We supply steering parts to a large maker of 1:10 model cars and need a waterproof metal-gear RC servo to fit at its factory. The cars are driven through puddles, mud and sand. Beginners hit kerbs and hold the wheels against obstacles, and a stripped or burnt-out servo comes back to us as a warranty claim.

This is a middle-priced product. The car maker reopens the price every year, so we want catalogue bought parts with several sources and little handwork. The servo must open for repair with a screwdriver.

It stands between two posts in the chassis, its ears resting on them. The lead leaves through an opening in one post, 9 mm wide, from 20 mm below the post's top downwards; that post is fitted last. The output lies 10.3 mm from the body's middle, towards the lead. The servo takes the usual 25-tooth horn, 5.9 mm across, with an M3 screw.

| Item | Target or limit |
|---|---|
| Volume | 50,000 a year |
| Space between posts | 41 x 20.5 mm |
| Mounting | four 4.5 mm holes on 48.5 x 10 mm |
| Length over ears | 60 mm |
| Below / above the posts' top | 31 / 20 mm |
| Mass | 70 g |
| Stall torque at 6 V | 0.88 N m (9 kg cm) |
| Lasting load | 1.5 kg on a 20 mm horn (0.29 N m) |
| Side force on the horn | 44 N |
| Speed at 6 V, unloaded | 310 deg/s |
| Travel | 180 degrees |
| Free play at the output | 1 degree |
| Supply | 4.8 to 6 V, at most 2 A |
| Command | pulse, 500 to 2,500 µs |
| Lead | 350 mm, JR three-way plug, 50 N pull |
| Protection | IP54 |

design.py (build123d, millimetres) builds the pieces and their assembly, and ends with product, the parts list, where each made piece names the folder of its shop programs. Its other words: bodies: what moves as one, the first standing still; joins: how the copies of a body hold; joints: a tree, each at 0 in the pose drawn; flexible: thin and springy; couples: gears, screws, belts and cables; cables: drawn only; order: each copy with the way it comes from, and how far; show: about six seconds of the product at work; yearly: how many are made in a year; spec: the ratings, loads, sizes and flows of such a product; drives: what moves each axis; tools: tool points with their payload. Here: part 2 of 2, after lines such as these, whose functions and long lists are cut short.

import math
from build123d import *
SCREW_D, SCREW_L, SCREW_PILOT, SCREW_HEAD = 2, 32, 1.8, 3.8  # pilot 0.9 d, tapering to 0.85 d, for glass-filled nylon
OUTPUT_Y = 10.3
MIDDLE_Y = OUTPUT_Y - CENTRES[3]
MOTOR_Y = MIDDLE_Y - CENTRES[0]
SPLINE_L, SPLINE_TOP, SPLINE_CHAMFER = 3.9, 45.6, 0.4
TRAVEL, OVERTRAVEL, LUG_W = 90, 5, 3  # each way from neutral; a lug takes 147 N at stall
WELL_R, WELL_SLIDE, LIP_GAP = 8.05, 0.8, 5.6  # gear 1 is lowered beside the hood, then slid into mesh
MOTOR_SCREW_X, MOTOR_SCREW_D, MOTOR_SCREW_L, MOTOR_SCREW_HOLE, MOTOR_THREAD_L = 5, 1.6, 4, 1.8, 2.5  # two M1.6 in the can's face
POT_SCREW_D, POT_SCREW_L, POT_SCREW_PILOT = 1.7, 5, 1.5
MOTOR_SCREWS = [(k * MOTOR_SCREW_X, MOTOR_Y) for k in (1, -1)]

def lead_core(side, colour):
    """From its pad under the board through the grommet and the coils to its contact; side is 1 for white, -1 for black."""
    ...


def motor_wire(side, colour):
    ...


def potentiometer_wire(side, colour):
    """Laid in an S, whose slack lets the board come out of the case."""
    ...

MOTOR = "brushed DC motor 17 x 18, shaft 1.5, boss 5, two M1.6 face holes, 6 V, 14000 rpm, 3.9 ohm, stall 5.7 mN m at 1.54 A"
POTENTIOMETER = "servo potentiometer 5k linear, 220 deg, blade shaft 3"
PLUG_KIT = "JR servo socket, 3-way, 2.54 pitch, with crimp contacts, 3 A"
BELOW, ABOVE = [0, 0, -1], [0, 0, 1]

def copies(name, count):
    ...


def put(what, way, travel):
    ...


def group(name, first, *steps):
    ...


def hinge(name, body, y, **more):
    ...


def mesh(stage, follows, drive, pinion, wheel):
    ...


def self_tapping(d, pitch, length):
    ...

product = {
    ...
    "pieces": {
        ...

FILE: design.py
        "Pin bush": {"folder": "pin_bush", "material": "brass C360", "finish": "brass"},
        "Board": {"folder": "board", "material": "FR4", "finish": "green plastic"},
        "Motor": {"bought": MOTOR, "material": "steel", "finish": "zinc steel", "grams": 14, "threads": [
            {"male": False, "d": MOTOR_SCREW_D, "pitch": 0.35, "from": [x, 0, 0], "to": [x, 0, -MOTOR_THREAD_L]} for x, _ in MOTOR_SCREWS]},
        "Motor shaft": {"bought": MOTOR, "material": "steel", "finish": "steel", "grams": 0.3},
        "Potentiometer": {"bought": POTENTIOMETER, "material": "PBT-GF30", "finish": "dark green plastic", "grams": 0.9},
        "Potentiometer shaft": {"bought": POTENTIOMETER, "material": "brass", "finish": "nickel", "grams": 0.6},
        "Upper bearing outer ring": {"bought": "ball bearing MR106ZZ, 6 x 10 x 3", "material": "bearing steel 100Cr6", "finish": "steel", "grams": 0.45},
        "Upper bearing inner ring": {"bought": "ball bearing MR106ZZ, 6 x 10 x 3", "material": "bearing steel 100Cr6", "finish": "steel", "grams": 0.25},
        "Lower bearing outer ring": {"bought": "ball bearing MR95ZZ, 5 x 9 x 3", "material": "bearing steel 100Cr6", "finish": "steel", "grams": 0.4},
        "Lower bearing inner ring": {"bought": "ball bearing MR95ZZ, 5 x 9 x 3", "material": "bearing steel 100Cr6", "finish": "steel", "grams": 0.2},
        "Long pin": {"bought": "hardened ground pin 1.5 x 14, ISO 8734", "material": "hardened steel", "finish": "steel", "grams": 0.19},
        "Short pin": {"bought": "hardened ground pin 1.5 x 10, ISO 8734", "material": "hardened steel", "finish": "steel", "grams": 0.14},
        "Stop pin": {"bought": "grooved pin 2 x 5, stainless, DIN 1473", "material": "stainless steel", "finish": "steel", "grams": 0.12},
        "Seal shim": {"bought": "shim ring 6 x 8 x 0.2, stainless", "material": "stainless steel", "finish": "steel", "grams": 0.03},
        "Shaft seal": {"bought": "ORING 5.8x0.8", "material": "rubber NBR", "finish": "black rubber"},
        "Screw seal": {"bought": "ORING 2x0.4", "material": "rubber NBR", "finish": "black rubber"},
        "Case gasket": {"bought": "O-ring 30 x 0.9, silicone, 40 Shore A, stretched 4% round its lip", "material": "silicone", "finish": "red rubber", "grams": 0.07},
        "Motor screw": {"bought": "ISO7045 M1.6x4"},
        "Case screw": {"bought": "thread-forming screw 2 x 32, pan head 3.8, cross recess, black stainless", "material": "stainless steel", "finish": "blackened steel",
                       "grams": 0.7, "threads": self_tapping(SCREW_D, 0.6, SCREW_L)},
        "Potentiometer screw": {"bought": "thread-forming screw 1.7 x 5, pan head, cross recess", "material": "steel", "finish": "zinc steel",
                                "grams": 0.13, "threads": self_tapping(POT_SCREW_D, 0.6, POT_SCREW_L)},
        "Plug housing": {"bought": PLUG_KIT, "material": "PA6", "finish": "black plastic", "grams": 0.2},
        "Plug contact": {"bought": PLUG_KIT, "material": "phosphor bronze", "finish": "gold", "grams": 0.06},
    },
    "bodies": {
        "case": ["Middle case-1"],
        "output": ["Output gear-1", "Stop pin-1", "Coupler-1", "Seal shim-1", "Upper bearing inner ring-1", "Lower bearing outer ring-1", "Potentiometer shaft-1"],
        "third gear": ["Third wheel-1", "Third pinion-1"],
        "second gear": ["Second wheel-1", "Second pinion-1"],
        "first gear": ["First wheel-1", "First pinion-1"],
        "rotor": ["Motor shaft-1", "Motor pinion-1"],
    },
    "joins": [
        ["First pinion-1", "First wheel-1", "press"],
        ["Second pinion-1", "Second wheel-1", "press"],
        ["Third pinion-1", "Third wheel-1", "press"],
        ["Motor pinion-1", "Motor shaft-1", "press"],
        ["Stop pin-1", "Output gear-1", "press"],
        ["Lower bearing outer ring-1", "Output gear-1", "press"],
        ["Upper bearing outer ring-1", "Top cover-1", "press"],
        ["Pin bush-1", "Gear deck-1", "press"],
        ["Pin bush-2", "Top cover-1", "press"],
        ["Pin bush-3", "Top cover-1", "press"],
        ["Long pin-1", "Pin bush-1", "press"],
        ["Short pin-1", "Gear deck-1", "press"],
        ["Coupler-1", "Output gear-1", "press"],
        ["Coupler-1", "Potentiometer shaft-1", "clamp"],
        ["Label-1", "Top cover-1", "glue"],
    ],
    "joints": [
        hinge("output", "output", OUTPUT_Y, range=[-TRAVEL, TRAVEL]),
        hinge("gear 3", "third gear", MIDDLE_Y),
        hinge("gear 2", "second gear", MOTOR_Y),
        hinge("gear 1", "first gear", MIDDLE_Y),
        hinge("motor", "rotor", MOTOR_Y),
    ],
    "couples": [
        mesh(3, "gear 3", "output", "Third pinion-1", "Output gear-1"),
        mesh(2, "gear 2", "gear 3", "Second pinion-1", "Third wheel-1"),
        mesh(1, "gear 1", "gear 2", "First pinion-1", "Second wheel-1"),
        mesh(0, "motor", "gear 1", "Motor pinion-1", "First wheel-1"),
    ],
    # Against the gears' drag it runs at 13200 rpm; / 254 is 60 degrees in 0.19 s
    "drives": [{"joint": "output", "by": ["Motor-1", "Motor shaft-1"], "rated": 0.29, "peak": 0.88, "speed": 310, "brake": False}],
    # The rated load is 1.5 kg at the end of the user's 20 mm horn; no horn is drawn, so it stands on the spline
    "tools": [{"on": "Output gear-1", "at": [0, OUTPUT_Y, SPLINE_TOP], "payload_kg": 1.5}],
    # Rail 4.8 to 6 V, 1.5 A at stall: from the receiver by the red and black cores to J1; it feeds the H-bridge Q1 to Q4 and the regulator U2.
    # Rail 3.3 V, 10 mA: from U2; it feeds the controller U1 and the potentiometer.
    # Command pulse: white core to J1, then to U1. Motor: H-bridge, pads M1, two wires. Potentiometer: pads RV1, three wires, wiper to U1.
    # U1 is loaded through pad TP1 before the board is varnished. It learns neutral and its clock's rate through the lead once the servo is closed, and cuts a lasting stall to a third.
    # There is no brake and no stop circuit: pulling the plug stops the drive.
    "cables": [
        lead_core(1, "white"), lead_core(0, "#e0303c"), lead_core(-1, "black"),
        motor_wire(1, "red"), motor_wire(-1, "black"),
        potentiometer_wire(1, "red"), potentiometer_wire(0, "yellow"), potentiometer_wire(-1, "green"),
    ],
    "order": [
        {"put": ["Middle case-1"]},
        group("motor", ["Motor-1", "Motor shaft-1"], put("Motor pinion-1", ABOVE, 5)),
        group("deck", "Gear deck-1", put("Pin bush-1", ABOVE, 8), put(["Potentiometer-1", "Potentiometer shaft-1"], BELOW, 16),
              put(copies("Potentiometer screw", 2), BELOW, 8), put("Case gasket-2", BELOW, 10), put("Case gasket-3", ABOVE, 8),
              put("@motor", BELOW, 10), put(copies("Motor screw", 2), ABOVE, 8)),
        put("@deck", ABOVE, 24),
        group("gear 1", "First wheel-1", put("First pinion-1", ABOVE, 4)),
        {"put": ["@gear 1"], "path": [[0, WELL_SLIDE, 0], [0, 0, 12]]},
        put("Long pin-1", ABOVE, 15),
        put("Short pin-1", ABOVE, 11),
        group("gear 2", "Second wheel-1", put("Second pinion-1", ABOVE, 4)),
        put("@gear 2", ABOVE, 12),
        group("output", "Output gear-1", put("Stop pin-1", ABOVE, 14), put("Coupler-1", BELOW, 9),
              put(["Lower bearing outer ring-1", "Lower bearing inner ring-1"], BELOW, 4)),
        put("@output", ABOVE, 10),
        group("gear 3", "Third wheel-1", put("Third pinion-1", BELOW, 4)),
        put("@gear 3", ABOVE, 18),
        put(["Upper bearing outer ring-1", "Upper bearing inner ring-1"], ABOVE, 11),
        put("Seal shim-1", ABOVE, 8),
        put("Shaft seal-1", ABOVE, 8),  # slid off a thin thimble that covers the spline
        group("top", "Top cover-1", put(["Pin bush-2", "Pin bush-3"], BELOW, 12)),
        put("@top", ABOVE, 20),
        put("Board-1", BELOW, 10),
        put("Grommet-1", BELOW, 6),
        group("bottom", "Bottom cover-1", put("Case gasket-1", ABOVE, 8)),
        put("@bottom", BELOW, 8),
        put(copies("Screw seal", 4), BELOW, 3),
        put(copies("Case screw", 4), BELOW, 34),
        put("Label-1", ABOVE, 8),
        group("plug", ["Plug housing-1", *copies("Plug contact", 3)]),
        put("@plug", ABOVE, 10),
    ],
    "show": [
        {"move": {"output": TRAVEL}, "seconds": 1.2},
        {"move": {"output": -TRAVEL}, "seconds": 2},
        {"move": {"output": 30}, "seconds": 1.2},
        {"move": {"output": -30}, "seconds": 0.8},
        {"move": {"output": 0}, "seconds": 0.8},
    ],
    # Loads: the stall torque, and the side force that it gives through a 20 mm horn.
    "spec": {"grams": 57, "volts": 6, "watts": 9, "ip": 54, "mates": [["Output gear-1", "M3"]], "loads": [
        {"joint": "output", "newton_metres": 0.88},
        {"on": "Output gear-1", "newtons": 44, "way": [1, 0, 0], "at": [0, OUTPUT_Y, SPLINE_TOP - SPLINE_L / 2]},
    ]},
}
